We inspect dams, bridge piers and harbour walls, and hire divers for most of it. We want our own tethered underwater inspection vehicle with a camera and a simple gripper arm, to use ourselves and to sell to other inspection firms.

1. Volume is 60 a year. Parts and labour should stay under €12,000 each, with no more than €6,000 for tooling in the first year.
2. It works to 300 m in fresh water and in the sea, often in silt. The crew must be able to trim it for either on the quay with hand tools.
3. It fits a van bay of 1,000 x 550 x 400 mm without its tether, and weighs at most 35 kg in air.
4. It holds its place against a 1 m/s current from ahead, moves sideways while facing a wall, and stays within 5 degrees of level at full vertical power without a load.
5. The camera looks from straight up to at least 50 degrees down while the vehicle stays level. We need at least 3,000 lumens, and a way to judge the size of a crack from the picture.
6. The gripper opens to at least 65 mm at the tips, presses with at least 80 N there, moves fully in 2 s, carries 2 kg (weight in water) and keeps hold if power fails.
7. It runs from our console: 400 V DC, 2,700 W at most, through a 9 mm tether with three 1.5 mm² cores and a data pair. Recovery may pull 2 kN on the tether.
8. The pilot sees depth and heading.
9. Any outside unit can be changed on the quay without opening the main electronics, and cannot be connected wrongly.
10. The maker is a general machine shop with saws, lathes, mills, a router, sheet metal work and printers. It can buy castings, mouldings, extrusions, coatings, glass and circuit boards.

# The design

**What 300 m and a 1 m/s current ask for**

At 300 m the sea presses with 30 bar, or 3 N on every square millimetre. That decides every tube, window and seal. The current decides the propulsion. With a front of about 0.476 x 0.31 m and a drag coefficient of 1, I expect 0.5 x 1000 x 0.148 x 1² = 74 N, plus whatever the tether adds.

Two level thrusters and one vertical one would be cheapest, but they cannot push sideways. I use six: four level ones at the corners, toed in by 20 degrees, and two vertical ones amidships. I expect 63 N from each. Ahead that gives up to 4 x 63 x cos 20° = 237 N. The rear pair then runs backwards and gives less, but the front pair alone makes 118 N. Sideways I have at most 4 x 63 x sin 20° = 86 N, and less in practice, because two of the four then run backwards.

**Staying light and level**

The frame could be aluminium. About 2.5 litres of thin plate would weigh some 4.2 kg in water, and foam that lifts 0.62 kg a litre would need 7 litres more to carry it. HDPE just floats, so the side plates and base are 10 mm HDPE and the deck is 12 mm. Screws pull on steel barrel nuts, because threads cut in this plastic would creep. Dowels take the shear.

The float is about 15 litres of syntactic foam for 45 bar, routed from both sides. It sits on top and the steel ballast sits low, which puts the centre of buoyancy about 43 mm above the centre of mass. Nothing drives pitch, so the vertical thrusters must stand on the line of both centres. The frame therefore reaches 346 mm both ways from the middle. If the drag acts 6 mm off that line, full vertical thrust makes about 120 N x 0.006 m = 0.7 N·m, against a righting moment near 12.8 N·m. That is some 3 degrees.

Trim weights of 1.2 N each bolt to a row of fourteen places on the base, two for fresh water and six more for the sea.

**Six dry motors in silty water**

A flooded motor needs no shaft seal, but its rotor gap and bearings run in the silt. I keep the motor dry in a 44 mm aluminium tube, which the water cools, and put two PTFE lip seals on the shaft with grease between them. The 8 mm track at 3,200 rpm runs at 1.3 m/s, and the seals allow 2.

The motor is rated at the 0.65 N·m I need, so there is no gearbox. Its peak of 1 N·m stays unused, because six of them would overload the console. The head bearing is clamped both ways. It takes the sea's 50 mm² x 3 MPa = 151 N plus reverse thrust, just over 200 N at rated torque. The 89 mm propeller turns in a 91 mm duct.

At 180 propellers of each hand a year, two moulds would take much of the tooling money. I print them in PA12. Tubes, heads and ducts are turned from 6061 and the spiders and hangers are milled from it, with inner corners a normal cutter can reach. Then all but a few inner pieces are anodised.

**Looking up and down**

A camera tilting inside a dome needs a large, optically good dome for 30 bar. I tilt the whole sealed 70 mm barrel instead, behind flat 10 mm glass. Over its 45 mm opening the glass sees 1.24 x 3 x 22.5² / 10² = 19 MPa, and the lamp's, over 48.5 mm, 22 MPa. Toughened glass has a strength of 120 MPa.

A 300:1 gear motor gives 2 N·m at 48 degrees a second. Even if all 1.6 kg of camera unit and drive hung 50 mm off the axis, it would need only 0.8 N·m in air. Screws in one cheek stop the travel at 90 degrees up and 60 down. Two parallel lasers 50 mm apart put a scale into the picture, and three screws aim each one. Two lamps of 1,750 lumens stand low and wide, away from the lens.

**A grip that holds without power**

Hydraulics would need a pump, oil and a compensator for one movement. A 28 mm gear motor turning an M8 screw does it with less. The thread climbs at 3.2 degrees and its friction angle is above 5, so it locks itself.

At 0.48 N·m the screw pulls about 770 N. Each jaw gets 385 N on a 21.5 mm arm against 81 mm to the tip: 385 x 21.5 / 81 = 102 N, and I expect about 97 N after friction. The 13.5 mm stroke at 420 rpm takes about 1.5 s and opens the tips to 77 mm.

The worst pull is about 1,270 N, with the motor at its current limit, a slippery thread and full sea pressure on the rod. I estimate 180 MPa in the jaw's tab then, which 6061-T6 carries, as it yields at 240 MPa or more. The screw's own share is 1,040 N, against a thrust bearing rated at 2.6 kN static. Both jaws are the same milled piece, one turned over, which saves a set-up.

**One dry housing, fifteen coded sockets**

The electronics sit in a tube of 128 mm with a 118 mm bore. Its hoop stress is 3 x 64 / 5 = 38 MPa. Even an endless tube of this wall would buckle only near 2 x 69,000 / 0.89 x (5/123)³ = 10 MPa. The 12 mm caps see 1.24 x 3 x 59.5² / 12² = 91 MPa as plain discs, about double at a port edge, still below the alloy's least yield strength of 240 MPa. Each cap has two O-rings.

Two converters in parallel make 48 V. The boards, drivers and converters sit on an 8 mm aluminium tray, bolted to the wetted rear cap to carry heat out. I estimate 30 to 50 K over the water.

Each outside unit has its own lead and plug. Lamps, lasers, gripper, tilt, camera, compass and depth sensor each have their own pattern of contacts and guide pin, and so has every single thruster. Where a plug's contacts would find holes in a strange socket, its guide pin misses by 15 degrees or more in every turn. With 60 degrees between the guide pins of lamp and tilt, a lamp's two contacts would enter two of the tilt's six holes. The compass stands on the deck in a flooded pocket of the float, about 160 mm from the nearest thruster driver or thruster lead. The depth sensor stands on the deck behind the float, and its socket is in the rear cap.

The tether's pull goes through a mesh grip into two 3 mm aluminium plates round the deck. Four M6 bolts press on the HDPE with 2,000 / (4 x 6 x 12) = 7 MPa. A slack loop runs on to the plug, so the plug carries no pull.

**Building and opening it**

Thrusters, lamps, camera and gripper are built and pressure-tested as units. Housing, thrusters and camera go on the deck; lamps, gripper and ballast go on the base. The side plates join them, the leads are plugged in, and the float goes on last with four screws. It must come off again to unbolt a thruster's hanger. To service the electronics, I unplug the outer leads, take off the front cap, unplug its inner wires and draw the tray out aft on the rear cap.

**Check against the brief**

- Cost: not costed, so neither the €12,000 nor the €6,000 for tooling is shown; parts, hours and fixtures must be priced before release. Printed propellers, identical jaws, shared 36 mm drive parts and no moulds serve it.
- Making: met; the shop turns, mills, routes, bends or prints the made pieces, and buys coatings, glass and boards.
- 300 m: met by calculation for housing and glass; seals and complete units to be tested. The cable penetrators and the depth sensor are bought for 45 bar, like the sockets, because 300 m of salt water makes 30.2 and a 30 bar part would narrowly miss it; the depth reading may get coarser. Seal life in silt is unknown and needs an endurance run before release.
- Trim on the quay: met. The sea lifts 31 x 0.025 x 9.81 = 7.6 N more, and six weights take 7.2 N. They are held with M5 screws from below the base, so the vehicle is laid on its side for it.
- Size: met, 868 mm long, 482 wide over screw heads, 316 high with the camera level and under 350 with it looking fully down.
- Mass: my first budget was 27.5 kg. With syntactic foam and cables I now expect about 30.5 kg, under 35, to be weighed.
- Current from ahead: 74 N against at least 118 N for the vehicle alone. With the tether it isn't shown: square to the current that adds up to 0.5 x 1000 x 0.009 x 1.2 = 5.4 N a metre, so some 8 m use up the difference. I must ask the buyer how much tether hangs in the current, and measure the rear pair's reverse thrust.
- Sideways: met, but weak. Even the full 86 N would hold a side current of only about 0.9 m/s.
- Level at full vertical power: about 3 degrees, to be tested.
- Camera: met, 90 up and 60 down. Light: 3,500 lumens at the LEDs; what is left after reflector and glass is to be tested. They may take only 14%, which is about usual, so brighter LEDs may be needed. Crack size: laser scale provided, accuracy to be tested.
- Gripper: opening 77 mm and stroke 1.5 s met, with some 0.2 s more when it opens against full sea pressure; 97 N at the tips to be tested; holds without power.
- 2 kg load: the thrusters lift it, but it hangs the vehicle about 35 degrees nose down. That is open: either the buyer agrees to work so, or the gripper must move back from its place ahead of the frame, in the camera's view.
- Console: met, 4.5 A x 400 V = 1.8 kW at the vehicle with all six thrusters at rated torque. Over 400 m of tether, 10.6 ohm there and back, the current rises to 5.2 A and 5.2² x 10.6 = 287 W are lost, which makes about 2.1 kW. At the motors' peak the vehicle alone would take 6.8 A x 400 V = 2,720 W, so each thruster driver is limited to 5.5 A, the rated torque. That still gives the thrust reckoned above.
- Tether pull: 2 kN is the grip's working load for lifting, and it breaks at 10 kN. If it parts, the vehicle can fall on the crew, and a grip merely rated at 2 kN would have nothing above the pull. The M6 bolt in each eye takes 1 kN and shears at about 20 x 0.6 x 700 = 8,400 N. To be proof-tested before the first lift.
- Depth and heading: provided; compass error under thrust to be tested.
- Changing units: met with the housing shut. That is why the depth sensor is held on the deck by two M4 screws: screwed into the rear cap, it would leave the housing open when it is changed.
- Wrong connection: met at the plugs. Different kinds cannot be mixed up, and each thruster lead has a pin pattern of its own, because with a common one two could be swapped. The price is that a spare thruster fits only one place. Two lamps or two lasers can change places without harm. Two thrusters that are off together could still be bolted into each other's places, so the thrusters' mounts and the deck still need a hole pattern of their own for each place. Until then directions must be checked after a change.

design.py (build123d, millimetres) builds the pieces and their assembly, and ends with product, the parts list, where each made piece names the folder of its shop programs. Its other words: bodies: what moves as one, the first standing still; joins: how the copies of a body hold; joints: a tree, each at 0 in the pose drawn; stops: copies that meet at the end of a range; loops: pins that close a linkage; couples: gears, screws, belts and cables; cables: drawn only; order: each copy with the way it comes from, and how far; show: about six seconds of the product at work; yearly: how many are made in a year; spec: the ratings, loads, sizes and flows of such a product; drives: what moves each axis; tools: tool points with their payload; balances: it walks, flies, swims or balances. Part 1 of 4:

FILE: design.py
"""Tethered observation ROV: six thrusters, a tilting camera with two scaling lasers, two lamps and a two-jaw gripper. The bow points to -y."""
import math
from collections import namedtuple
from functools import cache

from build123d import *


X, Y, Z = Vector(1, 0, 0), Vector(0, 1, 0), Vector(0, 0, 1)
SIDES = (1, -1)                                     # right, left
UP, DOWN = (Align.CENTER, Align.CENTER, Align.MIN), (Align.CENTER, Align.CENTER, Align.MAX)
FORWARD = Rot(90, 0, 0)                             # a unit's z points to the bow, its y up

# Metric threads and screws
PITCH = {2: 0.4, 2.5: 0.45, 3: 0.5, 4: 0.7, 5: 0.8, 6: 1, 8: 1.25}
CLEAR = {2: 2.4, 2.5: 2.9, 3: 3.4, 4: 4.5, 5: 5.5, 6: 6.6}
SINK = 2.24                                         # ISO 10642 head, in diameters
FINE = 1                                            # pitch of all housing and port threads but the tether's
Holes = namedtuple("Holes", "at along d deep thread pitch sink ream", defaults=(0, 0, 0, False))


def tapped(at, along, size, length, through=False, pitch=None):
    """Tapped holes; a blind one is drilled three pitches deeper than its thread."""
    pitch = pitch or PITCH[size]
    return Holes(at, along, size, length if through else length + 3 * pitch, length, pitch)


def clearance(at, along, size, deep, sunk=False):
    return Holes(at, along, CLEAR[size], deep, sink=SINK * size * sunk)


def circle_of(count, radius, z, first=0):
    return [(radius * math.cos(a), radius * math.sin(a), z) for a in (math.radians(first + 360 * k / count) for k in range(count))]


# Seals: 1.5 cord in a groove 2.1 wide, squeezed 23 %
CORD, GROOVE_W, GROOVE_DEEP = 1.5, 2.1, 1.15
SPIGOT_L, SPIGOT_LAND, SPIGOT_RELIEF, GROOVE_AT = 13, 6, 2, 2
SEAL_PLAY, PRESS, RING_PRESS = 0.1, 0.02, 0.08      # play of a spigot; interference of a pin, and of a lip seal or wave washer in its bore
PLATE_WASHER = {4: (4.3, 12, 1), 5: (5.3, 15, 1.2)}             # ISO 7093, on the plastic plates: bore, outside, thickness
WASHER_M6 = (6.4, 12, 1.6)                          # ISO 7089
PORT, PORT_L, PORT_BORE, PENETRATOR_L = 10, 8, 6.2, 18          # M10 x 1 cable penetrators
SOCKET_FLATS, SOCKET_NOSE, SOCKET_L, PLUG_D, PLUG_L = 15, 14, 18, 17, 38        # M10 x 1 bulkhead sockets and their plugs, locked by a screwed sleeve
# Each kind of lead, and each thruster's, has contacts (count, diameter) and a guide pin (angle) of its own, so that a plug enters only the sockets of its kind, however it is turned
CODING = {**{f"thruster {k}": (3, 1.6, 20 * k - 10) for k in range(1, 7)}, "lamp": (2, 1, 90), "laser": (2, 1, 180), "gripper": (4, 1, 45), "compass": (5, 1, 108),
          "tilt": (6, 1, 135), "camera": (8, 1, 157.5), "depth": (7, 1, 180)}
CONTACT_R, GUIDE_R, GUIDE_D, CONTACT_L = 2.6, 5, 1.6, 5

# Frame
INSIDE, SIDE_T = 228, 10                            # half the width between the side plates; their thickness
BOW, TOP = -346, 310
STERN = -BOW                                        # as long aft as forward: this brings plan area, mass and buoyancy under the vertical thrusters
BASE_Z, BASE_T, DECK_Z, DECK_T = 2, 10, 208, 12
BASE_TOP, DECK_TOP = BASE_Z + BASE_T, DECK_Z + DECK_T
SIDE_HALF = [(292, 0, 6), (STERN, 88, 10), (STERN, 227, 12), (243, TOP, 10)]
RAIL, WINDOW_TOP, SILL, LINTEL = 26, 192, 226, 282
SIDE_WINDOWS = [
    [(-264, RAIL, 8), (-76, RAIL, 15), (-76, WINDOW_TOP, 15), (-313, WINDOW_TOP, 10), (-313, 93, 10)],
    [(-38, RAIL, 15), (264, RAIL, 8), (313, 93, 10), (313, WINDOW_TOP, 10), (-38, WINDOW_TOP, 15)],
    [(-20, SILL, 8), (150, SILL, 20), (150, LINTEL, 20), (-5, LINTEL, 8), (-20, 250, 30)],
    [(-94, SILL, 8), (-94, 250, 30), (-109, LINTEL, 8), (-225, LINTEL, 15), (-262, 250, 10), (-262, SILL, 8)],
]
BASE_HALF = [(0, -266, 150), (146, -346, 45), (INSIDE, -298, 0), (INSIDE, 298, 0), (180, STERN, 40), (0, 320, 200)]
BASE_WINDOW = [(75, -158, 75), (205, -158, 15), (205, 84, 15), (75, 84, 75)]
NOTCH_X, NOTCH_FRONT, NOTCH_REAR, NOTCH_R = 122, -169, 75, 45   # the well of each vertical thruster
DECK_HALF = [(0, -166, 18), (45, -204, 20), (45, -256, 4), (54, -256, 4.5), (54, -298, 3), (76, -298, 6), (76, BOW, 12), (INSIDE, BOW, 8),
             (INSIDE, NOTCH_FRONT, 0), (NOTCH_X, NOTCH_FRONT, NOTCH_R), (NOTCH_X, NOTCH_REAR, NOTCH_R), (INSIDE, NOTCH_REAR, 0),
             (INSIDE, STERN, 8), (95, STERN, 12), (95, 294, 20)]
DECK_WINDOWS = [[(-74, a, 20), (74, a, 20), (74, b, 20), (-74, b, 20)] for a, b in ((-28, 68), (88, 198))]
BASE_SCREWS, DECK_SCREWS = (-275, -190, -57, 110, 190, 275), (-320, -255, -190, 100, 175, 255, 320)
BASE_DOWELS, DECK_DOWELS, DOWEL_D, DOWEL_L = (-232, 232), (-287, 287), 5, 20                  # they place the plates and take the shear
FRAME_SCREW_L, BARREL_D, BARREL_IN = 30, 10, 12     # every thread in the plastic plates is a steel barrel nut, so far from the edge

# Float
FLOAT_TOP, FLOAT_X = 306, INSIDE - 0.5
NOSE_Z, CORNER_Z, CREASE_Y, FACET_X, FACET_TOP_X = 268, 226, -294, 163, 167
RECESS_X, CREASE_R, RIM_R = 65, 8, 5
TAIL_CREASE, TAIL_END, TAIL_Z, TAIL_X = 240, STERN - 10, 234, 135      # two tails slope down with the side plates, over the rear thrusters
FLOAT_HALF = [(0, -182, 75), (RECESS_X, -210, 48), (RECESS_X, BOW, 6), (FLOAT_X, BOW, 6), (FLOAT_X, NOTCH_FRONT - 3, 0), (NOTCH_X, NOTCH_FRONT + 3, NOTCH_R),
              (NOTCH_X, NOTCH_REAR - 7, NOTCH_R - 7), (FLOAT_X, NOTCH_REAR + 4, 0), (FLOAT_X, TAIL_END, 0), (TAIL_X, TAIL_END, 0), (TAIL_X, TAIL_CREASE + 2, 14), (0, 190, 230)]
RELIEF_W, RELIEF_TOP, RELIEF_END = 32, 299, -176    # room for the camera's lead
MARKS, MARK_D, MARK_DEEP = [(s * 13, y) for s in SIDES for y in (117, 146)], 6, 16
TRIM_X, TRIM_FRONT, TRIM_REAR, TRIM_TOP = 85, -150, -20, 290      # a flooded pocket takes buoyancy from the front half, and holds the compass
TRIM_POCKET = [(-TRIM_X, TRIM_FRONT, 20), (TRIM_X, TRIM_FRONT, 20), (TRIM_X, TRIM_REAR, 20), (-TRIM_X, TRIM_REAR, 20)]
VENT_D, VENTS = 8, (TRIM_FRONT + 30, TRIM_REAR - 22)            # its air leaves under the ceiling, into both thruster wells
POSTS = [(s * x, y) for x, y in ((154, -207), (143, 102)) for s in SIDES]
POST_D, POST_L, POST_THREAD, POST_HOLE = 12, FLOAT_TOP - DECK_TOP, 15, 14       # the deck grows more than the float when warm
DISC_D, DISC_T, WASHER_D, WASHER_T = 52, 5, 26, 1.5

# Thruster: z along the shaft, 0 at the duct's rim; y toward the hanger
DUCT_D, DUCT_BORE, DUCT_L = 96, 91, 50
FRONT_THRUSTER, TOE_IN, VERTICAL_THRUSTER = (142, -330, 148), 20, (172, 0, 268)
REAR_THRUSTER_Y = -FRONT_THRUSTER[1]
HANG = DECK_Z - FRONT_THRUSTER[2]
THRUSTERS = [
    *[Pos(s * FRONT_THRUSTER[0], *FRONT_THRUSTER[1:]) * Rot(0, 0, -s * TOE_IN) * FORWARD for s in SIDES],
    *[Pos(s * FRONT_THRUSTER[0], REAR_THRUSTER_Y, FRONT_THRUSTER[2]) * Rot(0, 0, s * (TOE_IN - 180)) * FORWARD for s in SIDES],
    *[Pos(s * VERTICAL_THRUSTER[0], *VERTICAL_THRUSTER[1:]) * Rot(0, 0, s * 90) for s in SIDES],
]
HANDS = (1, -1, -1, 1, 1, -1)
PHASES = (280, 315, 0, 0, 20, 220)
PROP_D, PROP_PITCH, BLADES, HUB_FRONT, HUB_REAR, HUB_D = 89, 80, 3, -11, -27, 20
BLADE_ROWS = [(6, 14, 5.4), (16, 24, 4.2), (26, 36, 3), (36, 46, 2.2), (46, 52, 1.8)]        # radius, chord, thickness
BLADE_EDGE = 0.9
SPINNER_D, SPINNER_TIP, SPINNER_THREAD, SPINNER_HOLE, SPINNER_LOCK = 16, 8, 8, 12.5, -1.5
PILOT_D, PILOT_END = 4.4, 0.5                       # the shaft's plain end, on which the spinner's set screw bears
POD_D, POD_THREAD, NOSE_AT, SPIDER_T, SPIDER_HUB, ARM_W = 44, 38, -28, 8, 49, 6
SPIDER_AT = -DUCT_L
STATOR_D, STATOR_L, STATOR_BORE, TURNS_L, ROTOR_D, MOTOR_TUBE_L = 35, 50, 21, 4, 20, 84
HEAD_LAND, HEAD_TIP = 6, SPIDER_AT - SPIGOT_L
STATOR_AT, TAIL_AT, TAIL_T, WIRE_Y = HEAD_TIP - 1, SPIDER_AT - MOTOR_TUBE_L, 11, 12
STATOR_STOP = STATOR_AT - STATOR_L + TURNS_L        # the shoulder under the laminations
HUB_SEAT, SHAFT_D, SHAFT_BODY, SHAFT_COLLAR, SHAFT_END, SHAFT_THREAD, SHAFT_TIP = 7, 8, 10, 12, 6, 6, -4       # stepped, so that neither pin hole nor bearing touches the seals' track
FRONT_BEARING, REAR_BEARING = (10, 22, 6), (6, 15, 5)                                          # 6900 and 696
# Two lip seals in a stepped bore, grease between them. Each heel lies on metal: the outer on a washer that rests on the step, the inner on the head's wall. A ring shuts them in
OUTER_SEAL, SEAL_WASHER, INNER_SEAL, SEAL_RING, SEAL_END_PLAY = (8, 16, 4), (8.3, 15.95, 2), (8, 14, 4), (14, 16.8, 0.9), 0.1
SEAL_RING_AT, SEAL_WALL_AT, SEAL_WALL_BORE = NOSE_AT - 2, -42.5, 8.5
OUTER_SEAL_AT = SEAL_RING_AT - SEAL_END_PLAY - OUTER_SEAL[2]
SEAL_WASHER_AT = OUTER_SEAL_AT - SEAL_WASHER[2]
INNER_SEAL_AT = SEAL_WASHER_AT - SEAL_END_PLAY - INNER_SEAL[2]
TRACK = (NOSE_AT - 0.5, SEAL_WALL_AT - 0.5)
FRONT_BEARING_AT, REAR_BEARING_AT = -52, TAIL_AT + SPIGOT_L - REAR_BEARING[2]
BEARING_RING_L = 6
WAVE_WASHER, WAVE_GAP = (11.6, REAR_BEARING[1] + RING_PRESS, 0.8), 0.6         # it clings in the bore behind the tail bearing, which slides and carries only this preload
CIRCLIP, CIRCLIP_GROOVE, CIRCLIP_AT = (9.6, 13.2, 1), 1.1, FRONT_BEARING_AT + FRONT_BEARING[2]        # DIN 471
DRIVE_PIN_D, DRIVE_PIN_L, DRIVE_PIN_AT = 3, 18, -24.5
HANGER_AT, HANGER_T, HANGER_RING, HANGER_FOOT, HANGER_HOLES, HANGER_EAR, SLIT = -80, 16, 54, 44, 15, 8, 3
BLOCK_W, BLOCK_L, BLOCK_H, BLOCK_HOLES = 16, 72, 26, 28
BLOCKS = [Pos(s * (VERTICAL_THRUSTER[0] - HANG - BLOCK_W / 2), VERTICAL_THRUSTER[1], DECK_Z) for s in SIDES]
BLOCK_DROP = VERTICAL_THRUSTER[2] + HANGER_AT + HANGER_T / 2 - DECK_Z

# Lamp: z along the beam, 0 at the bezel's rim
LAMP, LAMP_TOE_IN = (138, -356, 55), 24
LAMPS = [Pos(s * LAMP[0], *LAMP[1:]) * Rot(0, 0, -s * LAMP_TOE_IN) * FORWARD for s in SIDES]
LAMP_D, LAMP_BEZEL_L, LAMP_GLASS, LAMP_OPENING, LAMP_BORE, LAMP_SCREW_R, SCALLOP_DEEP = 68, 19, (56, 10), 52, 48.5, 31, 2.5
LAMP_GROOVES, LAMP_NECK, FIN_D, FIN_ROOT, FIN_FROM, LAMP_L = (-24, -29, -36), -42, 84, 56, -47, 96
FIN_FIRST, FIN_T, FIN_GAP, FINS, CHANNEL_W, CHANNEL_AT = 7, 2, 2.2, 10, 26, 26
LAMP_SEAT, LAMP_RING, LAMP_WIRE_Y = -22, 51, 8.5    # the glass has 22 MPa at 30 bar; the lead passes beside the middle LED
LED_SEAT, LED_BOARD_D, LED_BOARD_T, LED_R, LED_SCREW_R = -38, 47.5, 0.8, 15.5, 20
FOOT_W, FOOT_L, FOOT_HOLES, FOOT_H = 12, 44, (-58, -84), LAMP[2] - CHANNEL_AT - BASE_TOP

# Camera: z along the view, 0 at the bezel's face
CAMERA_FRONT, CAMERA_Z, TILT_Y, TILT_Z = -360, 254, -297, 244
CAMERA = Pos(0, CAMERA_FRONT, CAMERA_Z) * FORWARD
CAMERA_D, CAMERA_OPENING, CAMERA_GLASS, BEZEL_L, BARREL_END, CAMERA_CAP_T = 70, 49, (56, 10), 9, -122, 15
CAMERA_SCREW_R, CAMERA_SCREW_TURN, NOTCH_W, NOTCH_DEEP = 31.5, 45, 6.4, 2
BARREL_BORE, BARREL_LIP, CAMERA_RING, CAMERA_SPIGOT, GASKET_T = 57, 6, 51, 8, 0.5
CAMERA_SEAT, LIP_BORE = -13, 45                     # the glass has 19 MPa at 30 bar
PRY_D, PRY_DEEP, PRY_TURN = 8, 2, CAMERA_SCREW_TURN - 30                                       # two notches to lever the cap off
MODULE, MODULE_AT, LENS_D, SLED_T, SLED_W, SLED_SCREWS = (36, 38, 60), -36, 31, 2, 32, (-49, -84)
SLED_AT = BARREL_END + CAMERA_SPIGOT
CRADLE_AT, CRADLE_L, CRADLE_X, CRADLE_TOP, CRADLE_BOTTOM, LUG_T, LUG_R = -73, 34, 52, 4, -37, 4, 18
LEDGE_T, LEDGE_L = 3, 4                             # along the foot of the cradle's front
BAND_T, EAR_TOP, EAR_SCREW_X, BAND_GAP = 3.5, 11, 43, 0.5
PIVOT_Y, PIVOT_Z = TILT_Z - CAMERA_Z, CAMERA_FRONT - TILT_Y
LASER_X, LASER_Y, LASER_D, LASER_RING_L, LASER_OPENING, LASER_GLASS = 25, -52, 38, 13, 28, (31, 4)
LASER_THREAD, LASER_NECK, LASER_L, LASER_MODULE, LASER_SEAL = 34, 20, 50, (12, 28), 24
LASER_COLLAR, AIM_CORD, AIM_GAP, AIM_R, AIM_PLAY = 2.5, 2, 1.5, 13.75, 1       # three screws draw each laser onto an O-ring and aim it by 1.3 degrees each way
LASER_BACK = -LASER_RING_L - LASER_COLLAR
LASERS = [CAMERA * Pos(s * LASER_X, LASER_Y, CRADLE_AT + LUG_T + AIM_GAP - LASER_BACK) for s in SIDES]
CHEEK_X, CHEEK_T, CHEEK_BORE, CHEEK_FOOT, CHEEK_SCREWS = 53, 8, 18, 11, (-246, -228)
CHEEK_OUTLINE = [(-323, 262, 1), (-323, 230, 1), (-306, 230, 4), (-296, DECK_TOP, 0), (-220, DECK_TOP, 0), (-220, DECK_TOP + CHEEK_FOOT, 1),
                 (-259, DECK_TOP + CHEEK_FOOT, 4), (-269, 262, 1)]
TILT_RANGE, STOP_R, STOP_HEAD = (-60, 90), 27, 5.5  # the cradle's back and the band's ear meet the heads of two screws in the right cheek
STOP_ANGLES = (-TILT_RANGE[0] - math.degrees(math.acos((PIVOT_Z - CRADLE_AT + STOP_HEAD / 2) / STOP_R)),
               90 - TILT_RANGE[1] + math.degrees(math.acos((EAR_TOP - PIVOT_Y + STOP_HEAD / 2) / STOP_R)))

# The sealed 36 mm drives of tilt and gripper
TUBE_D, TUBE_THREAD, CAP_T = 36, 32, PORT_L
MOUNT_THREAD, MOUNT_L, MOUNT_FLOOR, MOTOR_PILOT, MOTOR_SCREW_R, TANG, TANG_L = 24, 12, 3, 10, 8, 3, 10
ROD_D, PIVOT_D, TANG_DEEP, FLAT_L, FLAT_DEEP = 10, 8, 7, 6, 1
TILT = Pos(CHEEK_X + CHEEK_T, TILT_Y, TILT_Z) * Rot(0, 0, -90) * FORWARD       # z points at the camera, 0 on the cheek's outer face
TILT_FLANGE, TILT_FLANGE_T, TILT_SCREW_R, TILT_TUBE_L, TILT_MOTOR_D, TILT_MOTOR_L = 52, 5, 21.5, 94, 25, 54
TILT_BEARING, TILT_BEARING_AT, TILT_SEALS, PIVOT_DEEP = (10, 22, 6), -14, (4, -0.5), 12        # 6900
TILT_POCKETS = [([(RECESS_X - 12, -325), (78, -325, 6.5), (90, -317), (176, -317, 6.5), (176, -277, 6.5), (90, -277), (78, -269, 6.5), (RECESS_X - 12, -269)], TILT_Z + 20),
                ([(160, -308), (216, -308, 6.5), (216, -286, 6.5), (160, -286)], TILT_Z + 10)]
TILT_LEAD_X, LEAD_HOLE = 206, PLUG_D + 3             # a lead passes the deck with its plug on

# Gripper: z along the rod, 0 at the tube's front end. The rod pulls 770 N (thread friction 0.1), and at worst 1270 N (the bridge's limit, friction 0.08, the sea at 30 bar)
GRIPPER_Y, GRIPPER_Z, GRIP_TUBE_L = -397, 38, 189
GRIPPER = Pos(0, GRIPPER_Y, GRIPPER_Z) * FORWARD
NOSE_L, NECK_D, YOKE_AT, YOKE_D, YOKE_T, YOKE_PILOT = 11, 32, 18, 40, 6, 16
YOKE_SCREWS = [(a * 10.5, b * 7) for a in SIDES for b in SIDES]
JAW_X, JAW_Z, JAW_T, LUG_H, LUG_GAP, LUG_X, LUG_END, JAW_SLOT_AT, JAW_PLAY = 21.5, 44, 12, 10, 15.5, 28, 49.5, 31, 0.2
PIN_D, PIN_AHEAD, ROD_IN, ROD_OUT = 5, 8, -4.4, 9.1
CLEVIS_W, CLEVIS_FROM, CLEVIS_ROOT, STUD = 13, 28.5, 36, 6
SLIDER_W, SLIDER_R, SLIDER_PLAY, SLOT_SPARE = 7, 1.6, 0.1, 0.4        # a square bronze block on the drive pin runs in each jaw's slot, at 35 MPa at most
TAB_W, TAB_END, TAB_ROOT_R, RELIEF_AT, RELIEF_R = 16, 4, 3, (17.5, 7.5), 11.5          # the tab round the slot, 180 MPa at most, and the room for the other jaw's
PIN_R, SLOT_ANGLE = math.hypot(JAW_X, PIN_AHEAD), math.degrees(math.atan2(PIN_AHEAD, JAW_X))
SLIDER_RANGE = [math.hypot(JAW_X, PIN_AHEAD + travel) - PIN_R for travel in (ROD_IN, ROD_OUT)]
SLOT = Rot(0, 0, SLOT_ANGLE) * Pos(PIN_R, 0)        # in the jaw: 0 at the drive pin, x along the slot
TOOTH_R, TOOTH_PITCH, TEETH = 1.6, 3.6, 15
SLEEVE_D, SLEEVE_BORE, SLEEVE_END, ROD_SEALS = 30, 18, -78, (12, 2)
NUT_AT, NUT_D, NUT_L, NUT_THREAD_L, ROD_THREAD_L, KEY_AT, KEY_D = -15.5, 17, 34, 12, 8, -31, 3
LEAD_D, LEAD_TIP, THRUST_BEARING, THRUST_AT, GRIP_MOTOR_D, GRIP_MOTOR_L = 8, -29, (8, 22, 11), -70, 28, 76      # 30/8; the screw runs in MoS2 grease
CLAMP_Y, CLAMP_L, CLAMP_X, CLAMP_BOLT_X, SADDLE_H, CLAMP_EAR, CLAMP_HUMP, CLAMP_TOP, CLAMP_GAP, CLAMP_R = -264, 32, 52, 45, 11, 34, 26, 61, 1, 4

# Electronics housing, along y
HULL_Z, HULL_FRONT, HULL_L, HULL_D, HULL_WAIST, HULL_BORE, HULL_SEAT, HULL_COLLAR = 135, -90, 350, 132, 128, 118, 119, 30
HULL_REAR = HULL_FRONT + HULL_L
END_T, END_SPIGOT, END_HOLLOW, END_SCREW_R, BIG_CORD, BIG_GROOVE, BIG_GROOVES = 12, 16, 106, 63, 2.5, (3.3, 1.95), (5, 11)
BOND_WASHER = (3.2, 6, 0.4)                         # toothed, on spots masked from the anodising: the twelve screws earth tube and front cap
HULL = Pos(0, HULL_FRONT, HULL_Z) * FORWARD
ENDS = [HULL, Pos(0, HULL_REAR, HULL_Z) * Rot(0, 0, 180) * FORWARD]            # z points out of the housing
DRIVER_X, DRIVER_ROW, BOARD_ROW = 37.5, -14, 15
PORT_R, INNER_PORT = 46, (15, 5)                    # nine ports on a ring and two inside it leave 13 mm or more between the sleeves
RING_PORTS = ("vent", "laser 2", "lamp 2", "thruster 2", "gripper", "lamp 1", "thruster 1", "tilt", "laser 1")
FRONT_PORTS = {**{name: p[:2] for name, p in zip(RING_PORTS, circle_of(len(RING_PORTS), PORT_R, 0, 90))}, "camera": INNER_PORT, "compass": (-INNER_PORT[0], INNER_PORT[1])}
REAR_PORTS = {"thruster 3": (-DRIVER_X, DRIVER_ROW), "thruster 4": (DRIVER_X, DRIVER_ROW), "thruster 5": (-12.5, DRIVER_ROW), "thruster 6": (12.5, DRIVER_ROW)}
VENT_PORT, DEPTH_PORT, ANODE_AT, ANODE = FRONT_PORTS.pop("vent"), (-34, 31), (0, -40), (CLEAR[4], 28, 10)
HULL_SADDLES, SADDLE_T, SADDLE_X, STRAP_T, STRAP_SCREW_X, SADDLE_SCREW_X = (HULL_FRONT + HULL_COLLAR + 11, HULL_REAR - HULL_COLLAR - 11), 20, 92, 8, 81, 58

# The tray is a heat plate. Converters and four drivers sit at its rear end, which a foot bolts to the wetted cap, all on heat paste
TRAY_Z, TRAY_T, TRAY_W, TRAY_FRONT, TRAY_REAR, TONGUE_W = 131, 8, 114.5, HULL_FRONT + 24, HULL_REAR - END_SPIGOT - 1, 96
TRAY_TOP, PCB_T = TRAY_Z + TRAY_T, 1.6
SPACER_H, SPACER_STUD, SPACER_THREAD, SPACER_FLATS = 6, 6, 4.5, {2.5: 5, 3: 5.5}       # hexagon standoffs, screwed into the tray up to their shoulders
BOARD_Z = TRAY_TOP + SPACER_H
TRAY_FOOT, TRAY_SCREWS, FOOT_SCREWS = (90, 19, 19), (-24, 0, 24), (-36, -12, 12, 36)
FOOT_Y, FOOT_Z = HULL_REAR - TRAY_FOOT[1] / 2, TRAY_TOP + TRAY_FOOT[2] / 2
CHANNEL_WALL, CHANNEL_LIP, CHANNEL_DEEP, CHANNEL_L = 2, 1.5, 5, 100            # greased and squeezed 12 to 20 % in the bored tube, they carry and cool the tray's front end
EARTH_STUD, LUG_EYE, TOOTHED_WASHER = (28, 36), (4.3, 8, 0.8), (4.3, 8, 0.5)
DRIVER, DRIVER_EAR, EAR_T, DRIVERS_Y = (22, 50, 16), 29, 2.5, (HULL_FRONT + 60, HULL_REAR - 58)
DRIVERS = [Pos(x, y, TRAY_Z) * Rot(0, 180, 0) for x, y in [*[(s * DRIVER_X, DRIVERS_Y[0]) for s in SIDES], *[(-x, DRIVERS_Y[1]) for x, _ in REAR_PORTS.values()]]]
CONTROL_SIZE, CONTROL_Y, CONTROL_HOLES = (96, 70), HULL_FRONT + 66, [(s * 43, y) for s in SIDES for y in (-18, 30)]
CONTROL_SOCKETS = {"laser 1": (11, -17), "laser 2": (-11, -17), "harness": (-22, 12), "computer": (-13, 29), "modem": (-29.5, 29), "depth": (40, 12)}
EDGE_SOCKETS = {"tilt": 40, "camera": 20, "lamp 1": 0, "compass": -9, "gripper": -20, "leak": -30, "lamp 2": -40}       # along the front edge
POWER_SIZE, POWER_Y, POWER_HOLES = (96, 130), HULL_FRONT + HULL_L / 2, [(a * 43, b * 34) for a in SIDES for b in SIDES]
BUS_HOLE, HARNESS_HOLE = (25, POWER_Y + 32), (-22, POWER_Y - 47)
PEG_D, PEG_IN, BUS_PAD_D, BUS_PAD_PITCH = 3, 4.6, 4.4, 14       # peg of the Micro-Fit 3.0 socket; holes for the bus leads
BUS_LEADS = [(BUS_HOLE[0] + s * BUS_PAD_PITCH / 2, BUS_HOLE[1]) for s in SIDES]
HARNESS_PADS, HARNESS_PAD_D, HARNESS_PAD_PITCH = (-HARNESS_HOLE[0] - 4, HARNESS_HOLE[1] - POWER_Y + 3), 1.6, 4.8       # the middle of its four power cores, on the board
GROMMET, HARNESS_GROMMET = (6.5, 10, 13), (21, 25, 29)          # bore, hole, rim; the harness passes with its plug on
CONTROL = Pos(0, CONTROL_Y, BOARD_Z)
POWER = Pos(0, POWER_Y, TRAY_Z - SPACER_H) * Rot(0, 180, 0)
COMPUTER_SIZE, COMPUTER, COMPUTER_HOLES = (85, 56), Pos(20, POWER_Y - 16.5, BOARD_Z) * Rot(0, 0, 90), [(x, b * 24.5) for x in (-39, 19) for b in SIDES]      # its jacks open aft
MODEM_SIZE, MODEM, MODEM_HOLES = (38, 56), Pos(-29, POWER_Y - 2, BOARD_Z) * Rot(0, 0, 180), [(a * 15, b * 24) for a in SIDES for b in SIDES]
CONVERTER_SIZE, CONVERTERS, CONVERTER_HOLES = (36, 96, 10), [Pos(s * 22, HULL_REAR - 73, TRAY_TOP) for s in SIDES], [(0, b * 44) for b in SIDES]

# Compass: a potted unit on the deck, in the float's pocket. Its sensor, in the top, is 160 mm from the nearest thruster driver or lead
COMPASS_Y, COMPASS_D, COMPASS_H, COMPASS_EAR, COMPASS_FLANGE = -128, 24, 62, 22, 5
COMPASS = Pos(0, COMPASS_Y, DECK_TOP)
COMPASS_BOLTS = [(s * COMPASS_EAR, COMPASS_Y, DECK_TOP) for s in SIDES]

# Depth sensor: potted on the same flange, on the deck behind the float, its ears fore and aft
DEPTH_AT, DEPTH_H = (105, 268), 24
DEPTH = Pos(*DEPTH_AT, DECK_TOP) * Rot(0, 0, 90)
DEPTH_BOLTS = [(DEPTH_AT[0], DEPTH_AT[1] + s * COMPASS_EAR, DECK_TOP) for s in SIDES]

# Tether: a mesh grip on it takes its pull into two plates round the deck; from there a slack loop runs to its plug on the rear cap
TETHER_PORT, TETHER_THREAD, TETHER_D, TETHER_FLATS, TETHER_NOSE, TETHER_PLUG_D, TETHER_PLUG_L = (0, 40), 16, 9, 21, 20, 25, 56
ANCHOR_PLATE, ANCHOR_Y, ANCHOR_X, GRIP_EYE, GRIP_WIRE, MESH_D, MESH_FROM, MESH_L = (150, 36, 3), 262, (22, 62), 16, 3, 12, 352, 110
ANCHORS = [(s * x, ANCHOR_Y) for x in ANCHOR_X for s in SIDES]                 # the first two take the grip's eyes
ANCHOR_TOP = DECK_TOP + ANCHOR_PLATE[2]
TETHER_Z = ANCHOR_TOP + GRIP_WIRE / 2

# Ballast: with it the vehicle floats level, 4 N light, its centre of buoyancy 43 above its centre of mass, and both on the line between the vertical thrusters
BALLAST, BALLAST_HOLE_X, BALLASTS = (140, 40, 25), 50, [(s * 120, 300) for s in SIDES]
# Trim weights of 1.2 N each, moved along a row of holes for pitch. These two are for fresh water; the sea takes six more, from the second place on
TRIM_WEIGHT, TRIM_HOLE_X, TRIM_ROW = (60, 30, 10), 20, [-110 + 32 * k for k in range(14)]
TRIM_WEIGHTS = [(0, y) for y in TRIM_ROW[8:10]]


def spot(place, *point):
    """A point of a unit, in the vehicle."""
    return (place * Pos(*point)).position


def under(place, points, z):
    return [(spot(place, *p).X, spot(place, *p).Y, z) for p in points]


# Holes, by piece
HANGER_TOP = [(s * HANGER_HOLES, HANG, HANGER_AT + HANGER_T / 2) for s in SIDES]
FRAME_HOLES = [(y, BASE_Z + BASE_T / 2) for y in BASE_SCREWS] + [(y, DECK_Z + DECK_T / 2) for y in DECK_SCREWS]
FRAME_DOWELS = [(y, BASE_Z + BASE_T / 2) for y in BASE_DOWELS] + [(y, DECK_Z + DECK_T / 2) for y in DECK_DOWELS]
EDGE_DEEP = FRAME_SCREW_L - SIDE_T + 1
SADDLE_TOP = DECK_Z - HULL_Z
SADDLE_NUTS = [(s * x, y) for x, y in ((SADDLE_SCREW_X, SADDLE_TOP - BARREL_IN), (STRAP_SCREW_X, 0.5 + BARREL_IN)) for s in SIDES]
LAMP_BOLTS = [p for at in LAMPS for p in under(at, [(0, 0, z) for z in FOOT_HOLES], BASE_Z)]
CLAMP_BOLTS = [(s * CLAMP_BOLT_X, CLAMP_Y, BASE_Z) for s in SIDES]
BALLAST_BOLTS = [(x + s * BALLAST_HOLE_X, y, BASE_Z) for x, y in BALLASTS for s in SIDES]
TRIM_BOLTS = [(s * TRIM_HOLE_X, y, BASE_Z) for y in TRIM_ROW for s in SIDES]
HANGER_BOLTS = [p for at in THRUSTERS[:4] for p in under(at, HANGER_TOP, DECK_TOP)]
BLOCK_BOLTS = [p for at in BLOCKS for p in under(at, [(0, s * BLOCK_HOLES, 0) for s in SIDES], DECK_TOP)]
SADDLE_BOLTS = [(s * SADDLE_SCREW_X, y, DECK_TOP) for y in HULL_SADDLES for s in SIDES]
CHEEK_BOLTS = [(s * (CHEEK_X + CHEEK_T / 2), y, DECK_TOP) for s in SIDES for y in CHEEK_SCREWS]
DUCT_SCREWS = circle_of(4, DUCT_D / 2, SPIDER_AT + SPIDER_T / 2, 45)
INWARD = [-Vector(x, y).normalized() for x, y, _ in DUCT_SCREWS]
EAR_Y, EAR_SCREWS = -HANGER_RING / 2 - 3.5, [(s * EAR_SCREW_X, EAR_TOP, CRADLE_AT + CRADLE_L / 2) for s in SIDES]
CONTROL_POSTS, POWER_POSTS = under(CONTROL, CONTROL_HOLES, TRAY_TOP), under(POWER, POWER_HOLES, TRAY_TOP)
COMPUTER_POSTS, MODEM_POSTS = under(COMPUTER, COMPUTER_HOLES, TRAY_TOP), under(MODEM, MODEM_HOLES, TRAY_TOP)
DRIVER_BOLTS = [p for at in DRIVERS for p in under(at, [(0, s * DRIVER_EAR) for s in SIDES], TRAY_TOP)]
CONVERTER_BOLTS = [p for at in CONVERTERS for p in under(at, CONVERTER_HOLES, TRAY_TOP)]
AIM_SCREWS = circle_of(3, AIM_R, LASER_BACK, 30)
STOPS = [(TILT_Y + x, TILT_Z + y, 0) for angle in STOP_ANGLES for x, y, _ in circle_of(1, STOP_R, 0, angle)]
JACKS = tapped(circle_of(2, END_SCREW_R, END_T), -Z, 3, END_T, True)           # two of the cap's own screws jack it off


def edge_holes(screws, dowels, z, thick):
    """In a plate between the sides: the seats of its barrel nuts, then the holes in its two edges."""
    return [Holes([(s * (INSIDE - BARREL_IN), y, z + thick) for s in SIDES for y in screws], -Z, BARREL_D, thick),
            *[clearance([(s * INSIDE, y, z + thick / 2) for y in screws], -s * X, 5, EDGE_DEEP) for s in SIDES],
            *[Holes([(s * INSIDE, y, z + thick / 2) for y in dowels], -s * X, DOWEL_D - 0.1, DOWEL_L - SIDE_T) for s in SIDES]]


HOLES = {
    "side_plate": [clearance([(y, z, SIDE_T) for y, z in FRAME_HOLES], -Z, 5, SIDE_T), Holes([(y, z, SIDE_T) for y, z in FRAME_DOWELS], -Z, DOWEL_D + 0.1, SIDE_T)],
    "base_plate": [clearance(LAMP_BOLTS + BALLAST_BOLTS + TRIM_BOLTS, Z, 5, BASE_T, True), clearance(CLAMP_BOLTS, Z, 6, BASE_T, True), *edge_holes(BASE_SCREWS, BASE_DOWELS, BASE_Z, BASE_T)],
    "deck": [clearance(HANGER_BOLTS + BLOCK_BOLTS + SADDLE_BOLTS, -Z, 5, DECK_T, True), clearance([(*p, DECK_TOP) for p in POSTS], -Z, 5, DECK_T),
             clearance(CHEEK_BOLTS + COMPASS_BOLTS + DEPTH_BOLTS, -Z, 4, DECK_T), clearance([(*p, DECK_TOP) for p in ANCHORS], -Z, 6, DECK_T),
             Holes([(TILT_LEAD_X, TILT_Y, DECK_TOP), (0, COMPASS_Y, DECK_TOP), (*DEPTH_AT, DECK_TOP)], -Z, LEAD_HOLE, DECK_T), *edge_holes(DECK_SCREWS, DECK_DOWELS, DECK_Z, DECK_T)],
    "float": [Holes([(*p, FLOAT_TOP) for p in POSTS], -Z, POST_HOLE, POST_L), Holes([(*p, FLOAT_TOP) for p in MARKS], -Z, MARK_D, MARK_DEEP),
              *[Holes([(s * NOTCH_X, y, TRIM_TOP - VENT_D / 2 - 0.5) for y in VENTS], -s * X, VENT_D, NOTCH_X - TRIM_X + 1) for s in SIDES]],
    "duct": [clearance([p], way, 3, 3.5, True) for p, way in zip(DUCT_SCREWS, INWARD)],
    "spider": [tapped([tuple(Vector(p) + way * (DUCT_D - DUCT_BORE) / 2)], way, 3, 9) for p, way in zip(DUCT_SCREWS, INWARD)],
    "motor_head": [Holes([(s * POD_D / 2, 0, SPIDER_AT + SPIDER_T + HEAD_LAND / 2)], -s * X, 3, 4) for s in SIDES],          # for a hook spanner
    "motor_tail": [tapped([(0, WIRE_Y, TAIL_AT - TAIL_T)], Z, PORT, PORT_L + 0.5, pitch=FINE)._replace(deep=PORT_L + 2),
                   Holes([(0, WIRE_Y, TAIL_AT - TAIL_T)], Z, 6.5, TAIL_T + SPIGOT_L)],
    "propeller_shaft": [Holes([(HUB_SEAT / 2, 0, DRIVE_PIN_AT)], -X, DRIVE_PIN_D - PRESS, HUB_SEAT, ream=True)],
    "bearing_ring": [Holes(circle_of(2, 9.3, -BEARING_RING_L), Z, 2.5, 3)],         # for a pin spanner
    "spinner": [tapped([(SPINNER_D / 2, 0, SPINNER_LOCK)], -X, 3, SPINNER_D / 2 - 2, True)],
    "hanger": [tapped(HANGER_TOP, -Y, 5, 9, True), clearance([(HANGER_EAR, EAR_Y, HANGER_TOP[0][2])], -X, 4, HANGER_EAR),
               tapped([(-HANGER_EAR, EAR_Y, HANGER_TOP[0][2])], X, 4, HANGER_EAR - SLIT / 2, True)],
    "thruster_block": [tapped([(0, s * BLOCK_HOLES, 0) for s in SIDES], -Z, 5, 10), clearance([(BLOCK_W / 2, s * HANGER_HOLES, BLOCK_DROP) for s in SIDES], -X, 5, BLOCK_W)],
    "lamp_bezel": [clearance(circle_of(3, LAMP_SCREW_R, 0, 30), -Z, 2.5, LAMP_BEZEL_L)],
    "lamp_body": [tapped(circle_of(3, LAMP_SCREW_R, -LAMP_BEZEL_L, 30), -Z, 2.5, 9.5), tapped(circle_of(3, LED_SCREW_R, LED_SEAT, 30), -Z, 2, 5),
                  tapped([(0, -CHANNEL_AT, z) for z in FOOT_HOLES], Y, 5, 9.5), tapped([(0, LAMP_WIRE_Y, -LAMP_L)], Z, PORT, PORT_L + 2, pitch=FINE)._replace(deep=LAMP_L + LED_SEAT + 1)],
    "lamp_foot": [clearance([(0, -CHANNEL_AT, z) for z in FOOT_HOLES], -Y, 5, FOOT_H)],
    "camera_bezel": [clearance(circle_of(6, CAMERA_SCREW_R, 0, CAMERA_SCREW_TURN), -Z, 3, BEZEL_L)],
    "camera_barrel": [tapped(circle_of(6, CAMERA_SCREW_R, -BEZEL_L, CAMERA_SCREW_TURN), -Z, 3, 6.5), tapped(circle_of(6, CAMERA_SCREW_R, BARREL_END, CAMERA_SCREW_TURN), Z, 3, 6.5)],
    "camera_cap": [clearance(circle_of(6, CAMERA_SCREW_R, BARREL_END, CAMERA_SCREW_TURN), -Z, 3, CAMERA_CAP_T), tapped([(s * 10, -8, SLED_AT) for s in SIDES], -Z, 3, 7)],
    "camera_cradle": [tapped([(x, CRADLE_TOP, z) for x, _, z in EAR_SCREWS], -Y, 3, 7),
                      *[Holes([(s * CRADLE_X, PIVOT_Y, PIVOT_Z)], -s * X, PIVOT_D, PIVOT_DEEP + 1, ream=True) for s in SIDES],
                      tapped([(s * (CRADLE_X - PIVOT_DEEP / 2), PIVOT_Y, CRADLE_AT) for s in SIDES], Z, 4, PIVOT_Z - CRADLE_AT - PIVOT_D / 2 + 1, True),
                      clearance([(s * LASER_X + x, LASER_Y + y, CRADLE_AT) for s in SIDES for x, y, _ in AIM_SCREWS], Z, 2.5, LUG_T)],
    "laser_body": [tapped(AIM_SCREWS, Z, 2.5, 5.5)],
    "camera_band": [clearance(EAR_SCREWS, -Y, 3, EAR_TOP - CRADLE_TOP - BAND_GAP), Holes(EAR_SCREWS, -Y, 6, 3)],
    "cheek": [tapped([(TILT_Y + s * TILT_SCREW_R, TILT_Z, CHEEK_T) for s in SIDES], -Z, 3, CHEEK_T, True),
              clearance([(y, DECK_TOP + CHEEK_FOOT, CHEEK_T / 2) for y in CHEEK_SCREWS], -Y, 4, CHEEK_FOOT), tapped(STOPS, Z, 3, CHEEK_T, True)],
    "tilt_head": [clearance([(s * TILT_SCREW_R, 0, 0) for s in SIDES], -Z, 3, TILT_FLANGE_T)],
    "motor_mount": [clearance([(s * MOTOR_SCREW_R, 0, 0) for s in SIDES], -Z, 2.5, MOUNT_L), Holes([(s * MOTOR_SCREW_R, 0, 0) for s in SIDES], -Z, 5, MOUNT_L - MOUNT_FLOOR),
                    *[Holes([(0, s * MOUNT_THREAD / 2, 2 - MOUNT_L)], -s * Y, 2, 3.5) for s in SIDES]],         # for a hook spanner
    "gripper_nose": [tapped([(*p, YOKE_AT) for p in YOKE_SCREWS], -Z, 3, 7)],
    "drive_nut": [Holes([(0, NUT_D / 2, KEY_AT)], -Y, KEY_D - PRESS, NUT_D / 2, ream=True)],
    "yoke": [clearance([(*p, YOKE_AT + YOKE_T) for p in YOKE_SCREWS], -Z, 3, YOKE_T),
             Holes([(s * JAW_X, LUG_H, JAW_Z) for s in SIDES], -Y, PIN_D, 2 * LUG_H, ream=True)],
    "clevis": [tapped([(0, 0, CLEVIS_FROM)], Z, STUD, CLEVIS_ROOT - CLEVIS_FROM, True), Holes([(0, LUG_H, JAW_Z + PIN_AHEAD)], -Y, PIN_D, 2 * LUG_H, ream=True)],
    "jaw": [Holes([(0, 0, JAW_T / 2)], -Z, PIN_D + 0.05, JAW_T, ream=True)],
    "jaw_slider": [Holes([(0, 0, JAW_T / 2 - JAW_PLAY)], -Z, PIN_D + 0.02, JAW_T / 2 - JAW_PLAY, ream=True)],
    "gripper_saddle": [clearance([(s * CLAMP_BOLT_X, BASE_TOP + SADDLE_H, CLAMP_L / 2) for s in SIDES], -Y, 6, SADDLE_H)],
    "gripper_clamp": [clearance([(s * CLAMP_BOLT_X, CLAMP_EAR, CLAMP_L / 2) for s in SIDES], -Y, 6, CLAMP_EAR - BASE_TOP - SADDLE_H - CLAMP_GAP)],
    "housing_tube": [tapped(circle_of(6, END_SCREW_R, 0, 30), -Z, 3, 9), tapped(circle_of(6, END_SCREW_R, -HULL_L, 30), Z, 3, 9)],
    "front_cap": [clearance(circle_of(6, END_SCREW_R, END_T, 30), -Z, 3, END_T), JACKS, tapped([(*p, END_T) for p in (*FRONT_PORTS.values(), VENT_PORT)], -Z, PORT, END_T, True, FINE)],
    "rear_cap": [clearance(circle_of(6, END_SCREW_R, END_T, 30), -Z, 3, END_T), JACKS, tapped([(*p, END_T) for p in (*REAR_PORTS.values(), DEPTH_PORT)], -Z, PORT, END_T, True, FINE),
                 tapped([(*TETHER_PORT, END_T)], -Z, TETHER_THREAD, END_T, True, 1.5), tapped([(*ANODE_AT, END_T)], -Z, 4, 7),
                 tapped([(x, FOOT_Z - HULL_Z, 0) for x in FOOT_SCREWS], Z, 4, 7), tapped([(*EARTH_STUD, 0)], Z, 4, 6)],
    "housing_saddle": [Holes([(*p, SADDLE_T) for p in SADDLE_NUTS], -Z, BARREL_D, SADDLE_T), clearance([(s * SADDLE_SCREW_X, SADDLE_TOP, SADDLE_T / 2) for s in SIDES], -Y, 5, 25),
                       clearance([(s * STRAP_SCREW_X, 0.5, SADDLE_T / 2) for s in SIDES], Y, 5, EDGE_DEEP)],
    "housing_strap": [clearance([(s * STRAP_SCREW_X, -0.5, SADDLE_T / 2) for s in SIDES], -Y, 5, 11.5)],
    "tray": [tapped(COMPUTER_POSTS, -Z, 2.5, TRAY_T, True), tapped(CONTROL_POSTS + MODEM_POSTS + POWER_POSTS + DRIVER_BOLTS + CONVERTER_BOLTS, -Z, 3, TRAY_T, True),
             clearance([(x, FOOT_Y, TRAY_Z) for x in TRAY_SCREWS], Z, 4, TRAY_T),
             Holes([(*p, TRAY_TOP) for p in BUS_LEADS], -Z, GROMMET[1], TRAY_T), Holes([(*HARNESS_HOLE, TRAY_TOP)], -Z, HARNESS_GROMMET[1], TRAY_T)],
    "tray_foot": [clearance([(x, -TRAY_FOOT[1] / 2, 0) for x in FOOT_SCREWS], Y, 4, TRAY_FOOT[1]), tapped([(x, 0, -TRAY_FOOT[2] / 2) for x in TRAY_SCREWS], Z, 4, 13.5)],
    "anchor_plate": [clearance([(x, 0, ANCHOR_PLATE[2]) for x, _ in ANCHORS], -Z, 6, ANCHOR_PLATE[2])],
    "trim_weight": [tapped([(s * TRIM_HOLE_X, 0, TRIM_WEIGHT[2]) for s in SIDES], -Z, 5, TRIM_WEIGHT[2], True)],
    "ballast": [tapped([(s * BALLAST_HOLE_X, 0, 0) for s in SIDES], Z, 5, 17.5)],
}


def outline(corners, on=Plane.XY):
    """A flat outline through corners (x, y, radius)."""
    with BuildSketch(on) as sketch:
        with BuildLine():
            Polyline(*[c[:2] for c in corners], close=True)
        make_face()
        for x, y, *radius in corners:
            if radius and radius[0]:
                fillet(sketch.vertices().sort_by_distance((x, y, 0))[0], radius[0])
    return sketch.sketch


def both_sides(half):
    return half + [(-x, *rest) for x, *rest in reversed(half) if x]


def section(*corners):
    """The half section of a round piece through corners (diameter, z, chamfer)."""
    plain, points = [Vector(c[0] / 2, c[1]) for c in corners], []
    for k, (corner, here) in enumerate(zip(corners, plain)):
        neighbours = plain[k - 1], plain[(k + 1) % len(plain)]
        points += [here + (p - here).normalized() * corner[2] for p in neighbours] if corner[2:] else [here]
    return outline([(p.X, p.Y) for p in points], Plane.XZ)


def groove(d, root, z, width=GROOVE_W, way=1):
    """Corners of a square groove about z, met in the direction way."""
    return [(d, z - way * width / 2), (root, z - way * width / 2), (root, z + way * width / 2), (d, z + way * width / 2)]


def seal_at(shoulder, way):
    return shoulder + way * (GROOVE_AT + GROOVE_W / 2)


def spigot(thread, shoulder, way):
    """Corners of a sealing spigot from its shoulder to its tip: land with O-ring groove, relief, fine thread."""
    land, relief, z = thread + 1 - SEAL_PLAY, thread - 1.6, lambda along: shoulder + way * along
    return [*groove(land, thread + 1 - 2 * GROOVE_DEEP, seal_at(shoulder, way), way=way), (land, z(SPIGOT_LAND), 0.3), (relief, z(SPIGOT_LAND)),
            (relief, z(SPIGOT_LAND + SPIGOT_RELIEF)), (thread, z(SPIGOT_LAND + SPIGOT_RELIEF)), (thread, z(SPIGOT_L), 0.7)]


def mouth(thread, end, way):
    """Corners of the socket that takes a spigot, from the tube's end inward."""
    z = lambda along: end + way * along
    return [(thread + 1.9, end), (thread + 1, z(1.2)), (thread + 1, z(SPIGOT_LAND + 0.5)), (thread, z(SPIGOT_LAND + 1)), (thread, z(SPIGOT_L + 1)), (thread - FINE, z(SPIGOT_L + 1))]


def drill(piece):
    """Cuts the holes of a piece into the part that is being built."""
    for holes in HOLES[piece]:
        with Locations(*[Plane(p, z_dir=-holes.along) for p in holes.at]):
            Cylinder((holes.d - holes.pitch) / 2, holes.deep, align=DOWN, mode=Mode.SUBTRACT)
            if holes.thread:
                Cylinder(holes.d / 2, holes.thread, align=DOWN, mode=Mode.SUBTRACT)
            if holes.sink:
                Cone(holes.d / 2, holes.sink / 2, (holes.sink - holes.d) / 2, align=DOWN, mode=Mode.SUBTRACT)


def face_groove(ring, z):
    """Cuts the groove of a face seal, for an O-ring of that bore, below z."""
    revolve(section((ring + CORD - GROOVE_W, z), (ring + CORD + GROOVE_W, z), (ring + CORD + GROOVE_W, z - GROOVE_DEEP), (ring + CORD - GROOVE_W, z - GROOVE_DEEP)), Axis.Z, mode=Mode.SUBTRACT)


# Frame and float

def make_side_plate():
    with BuildPart() as part:
        extrude(outline(both_sides(SIDE_HALF)), SIDE_T, dir=Z)
        for window in SIDE_WINDOWS:
            extrude(outline(window), SIDE_T, dir=Z, mode=Mode.SUBTRACT)
        drill("side_plate")
    return part.part


def make_base_plate():
    with BuildPart() as part:
        extrude(outline(both_sides(BASE_HALF), Plane.XY.offset(BASE_Z)), BASE_T, dir=Z)
        for s in SIDES:
            extrude(outline([(s * x, y, r) for x, y, r in BASE_WINDOW]), BASE_TOP, dir=Z, mode=Mode.SUBTRACT)
        drill("base_plate")
    return part.part

def make_deck():
    with BuildPart() as part:
        extrude(outline(both_sides(DECK_HALF), Plane.XY.offset(DECK_Z)), DECK_T, dir=Z)
        for window in DECK_WINDOWS:
            extrude(outline(window), DECK_TOP, dir=Z, mode=Mode.SUBTRACT)
        drill("deck")
    return part.part


def float_skin():
    """The float's outer shape: a slab with a sloping brow, two corner facets and sloping tails, cut to its plan, with rounded creases and rims."""
    with BuildPart() as part:
        slope, fall = (FLOAT_TOP - NOSE_Z) / (CREASE_Y - BOW), (FLOAT_TOP - TAIL_Z) / (TAIL_END - TAIL_CREASE)
        extrude(outline([(BOW - 20, DECK_TOP - 60), (TAIL_END + 10, DECK_TOP - 60), (TAIL_END + 10, TAIL_Z - 10 * fall), (TAIL_CREASE, FLOAT_TOP), (CREASE_Y, FLOAT_TOP),
                         (BOW - 20, NOSE_Z - 20 * slope)], Plane.YZ), FLOAT_X + 10, both=True)
        for s in SIDES:
            top, nose, corner = Vector(s * FACET_TOP_X, CREASE_Y, FLOAT_TOP), Vector(s * FACET_X, BOW, NOSE_Z), Vector(s * FLOAT_X, BOW, CORNER_Z)
            split(bisect_by=Plane(nose, z_dir=(top - nose).cross(corner - nose) * s), keep=Keep.TOP)
        fillet([e for e in part.edges() if e.center().Z > NOSE_Z and BOW - 15 < e.center().Y < TAIL_END and abs(e.center().X) < FLOAT_X], CREASE_R * 2)
        extrude(outline(both_sides(FLOAT_HALF), Plane.XY.offset(DECK_TOP)), FLOAT_TOP, dir=Z, mode=Mode.INTERSECT)
        roof = [f for f in part.faces() if f.normal_at().Z > 0.3]
        rims = [e for f in roof for e in f.edges() if sum(e in g.edges() for g in roof) == 1]
        fillet([e for e in rims if abs(e.center().X) < FLOAT_X - 0.01 and BOW + 8 < e.center().Y < TAIL_END - 1], RIM_R)
    return part.part


def make_float():
    with BuildPart() as part:
        add(float_skin())
        with BuildSketch(Plane.XZ.offset(-RELIEF_END)):
            with Locations((0, RELIEF_TOP - POST_L)):
                SlotOverall(2 * POST_L, RELIEF_W, rotation=90)
        extrude(amount=RELIEF_W, mode=Mode.SUBTRACT)
        with Locations((0, RELIEF_END, RELIEF_TOP - RELIEF_W / 2)):
            Cylinder(RELIEF_W / 2, POST_L, align=DOWN, mode=Mode.SUBTRACT)
            Sphere(RELIEF_W / 2, mode=Mode.SUBTRACT)
        for corners, top in [*TILT_POCKETS, (TRIM_POCKET, TRIM_TOP)]:
            extrude(outline(corners), top, dir=Z, mode=Mode.SUBTRACT)
        drill("float")
    return part.part


def make_float_post():
    with BuildPart() as part:
        core, deep = 5 - PITCH[5], POST_THREAD + 3 * PITCH[5]
        revolve(section((5, 0), (POST_D, 0, 0.5), (POST_D, POST_L, 0.5), (5, POST_L), (5, POST_L - POST_THREAD), (core, POST_L - POST_THREAD), (core, POST_L - deep), (0, POST_L - deep),
                        (0, deep), (core, deep), (core, POST_THREAD), (5, POST_THREAD)), Axis.Z)
    return part.part


def make_float_disc():
    with BuildPart() as part:
        seat = DISC_T - WASHER_T
        revolve(section((CLEAR[5], 0), (DISC_D, 0, 0.5), (DISC_D, DISC_T, 1), (WASHER_D + 0.4, DISC_T), (WASHER_D + 0.4, seat), (CLEAR[5], seat)), Axis.Z)
    return part.part


def make_float_washer():
    with BuildPart() as part:
        Cylinder(WASHER_D / 2, WASHER_T, align=UP)
        Hole(CLEAR[5] / 2)
    return part.part


def make_ballast():
    with BuildPart() as part:
        Box(*BALLAST, align=UP)
        drill("ballast")
    return part.part


def make_trim_weight():
    with BuildPart() as part:
        Box(*TRIM_WEIGHT, align=UP)
        drill("trim_weight")
    return part.part


def make_anchor_plate():
    with BuildPart() as part:
        with BuildSketch():
            RectangleRounded(*ANCHOR_PLATE[:2], 8)
        extrude(amount=ANCHOR_PLATE[2])
        drill("anchor_plate")
    return part.part


# Thruster

def make_duct():
    with BuildPart() as part:
        revolve(section((DUCT_BORE, -DUCT_L, 0.6), (DUCT_D, -DUCT_L, 0.6), (DUCT_D, -10), (DUCT_D - 2, 0, 0.3), (DUCT_BORE, 0, 0.3)), Axis.Z)
        drill("duct")
    return part.part


def make_spider():
    with BuildPart() as part:
        with BuildSketch(Plane.XY.offset(SPIDER_AT)) as plan:
            Circle(SPIDER_HUB / 2)
            for turn in (45, 135):
                Rectangle(DUCT_D, ARM_W, rotation=turn)
            fillet([v for v in plan.vertices() if abs(Vector(v).length - SPIDER_HUB / 2) < 0.01 and abs(v.Y) > 1], 4.5)
            Circle((DUCT_BORE - 0.1) / 2, mode=Mode.INTERSECT)
            Circle((POD_THREAD + 1) / 2, mode=Mode.SUBTRACT)
        extrude(amount=SPIDER_T)
        chamfer([e for e in part.edges().filter_by(GeomType.CIRCLE) if abs(e.radius - (POD_THREAD + 1) / 2) < 0.01], 0.3)
        drill("spider")
    return part.part


def make_motor_head():
    with BuildPart() as part:
        shoulder, seat = SPIDER_AT + SPIDER_T, FRONT_BEARING_AT + FRONT_BEARING[2]
        revolve(section((OUTER_SEAL[1], NOSE_AT, 0.3), (HUB_D, NOSE_AT), (POD_D, shoulder + HEAD_LAND), (POD_D, shoulder, 0.3), (POD_THREAD + 1 - SEAL_PLAY, shoulder),
                        *spigot(POD_THREAD, SPIDER_AT, -1), (28, HEAD_TIP, 0.5), (28, FRONT_BEARING_AT - 8), *reversed(mount_socket(FRONT_BEARING, FRONT_BEARING_AT)),
                        (18, seat), (18, SEAL_WALL_AT), (SEAL_WALL_BORE, SEAL_WALL_AT), (SEAL_WALL_BORE, INNER_SEAL_AT), (INNER_SEAL[1], INNER_SEAL_AT), (INNER_SEAL[1], SEAL_WASHER_AT, 0.3),
                        (OUTER_SEAL[1], SEAL_WASHER_AT), *groove(OUTER_SEAL[1], SEAL_RING[1], SEAL_RING_AT + CIRCLIP_GROOVE / 2, CIRCLIP_GROOVE)), Axis.Z)
        drill("motor_head")
    return part.part


def make_seal_washer():
    bore, outside, thick = SEAL_WASHER
    with BuildPart() as part:
        revolve(section((bore, 0), (outside, 0, 0.3), (outside, thick), (bore, thick)), Axis.Z)
    return part.part


def make_bearing_ring():
    with BuildPart() as part:
        revolve(section((14, -BEARING_RING_L, 0.3), (MOUNT_THREAD, -BEARING_RING_L, 0.6), (MOUNT_THREAD, 0, 0.6), (17, 0), (17, -0.5), (14, -0.5)), Axis.Z)
        drill("bearing_ring")
    return part.part


def sealed_tube(d, thread, front, length, *seat):
    with BuildPart() as part:
        revolve(section((d, front - length, 0.3), (d, front, 0.3), *mouth(thread, front, -1), *seat, *reversed(mouth(thread, front - length, 1))), Axis.Z)
    return part.part


def make_motor_tube():
    """The stator passes clear through the thread, and is bonded in its seat against a shoulder."""
    core, neck, behind = POD_THREAD - FINE, STATOR_D - 2, TAIL_AT + SPIGOT_L + 3
    return sealed_tube(POD_D, POD_THREAD, SPIDER_AT, MOTOR_TUBE_L, (core, STATOR_AT - 2), (STATOR_D, STATOR_AT - 3), (STATOR_D, STATOR_STOP), (neck, STATOR_STOP), (neck, behind), (core, behind))


def make_motor_tail():
    with BuildPart() as part:
        tip, floor = TAIL_AT + SPIGOT_L, REAR_BEARING_AT - WAVE_GAP
        revolve(section((0, TAIL_AT - TAIL_T), (POD_D, TAIL_AT - TAIL_T, 1), (POD_D, TAIL_AT, 0.3), (POD_THREAD + 1 - SEAL_PLAY, TAIL_AT), *spigot(POD_THREAD, TAIL_AT, 1),
                        (REAR_BEARING[1], tip, 0.3), (REAR_BEARING[1], floor), (11, floor), (11, floor - 1.5), (0, floor - 1.5)), Axis.Z)
        drill("motor_tail")
    return part.part
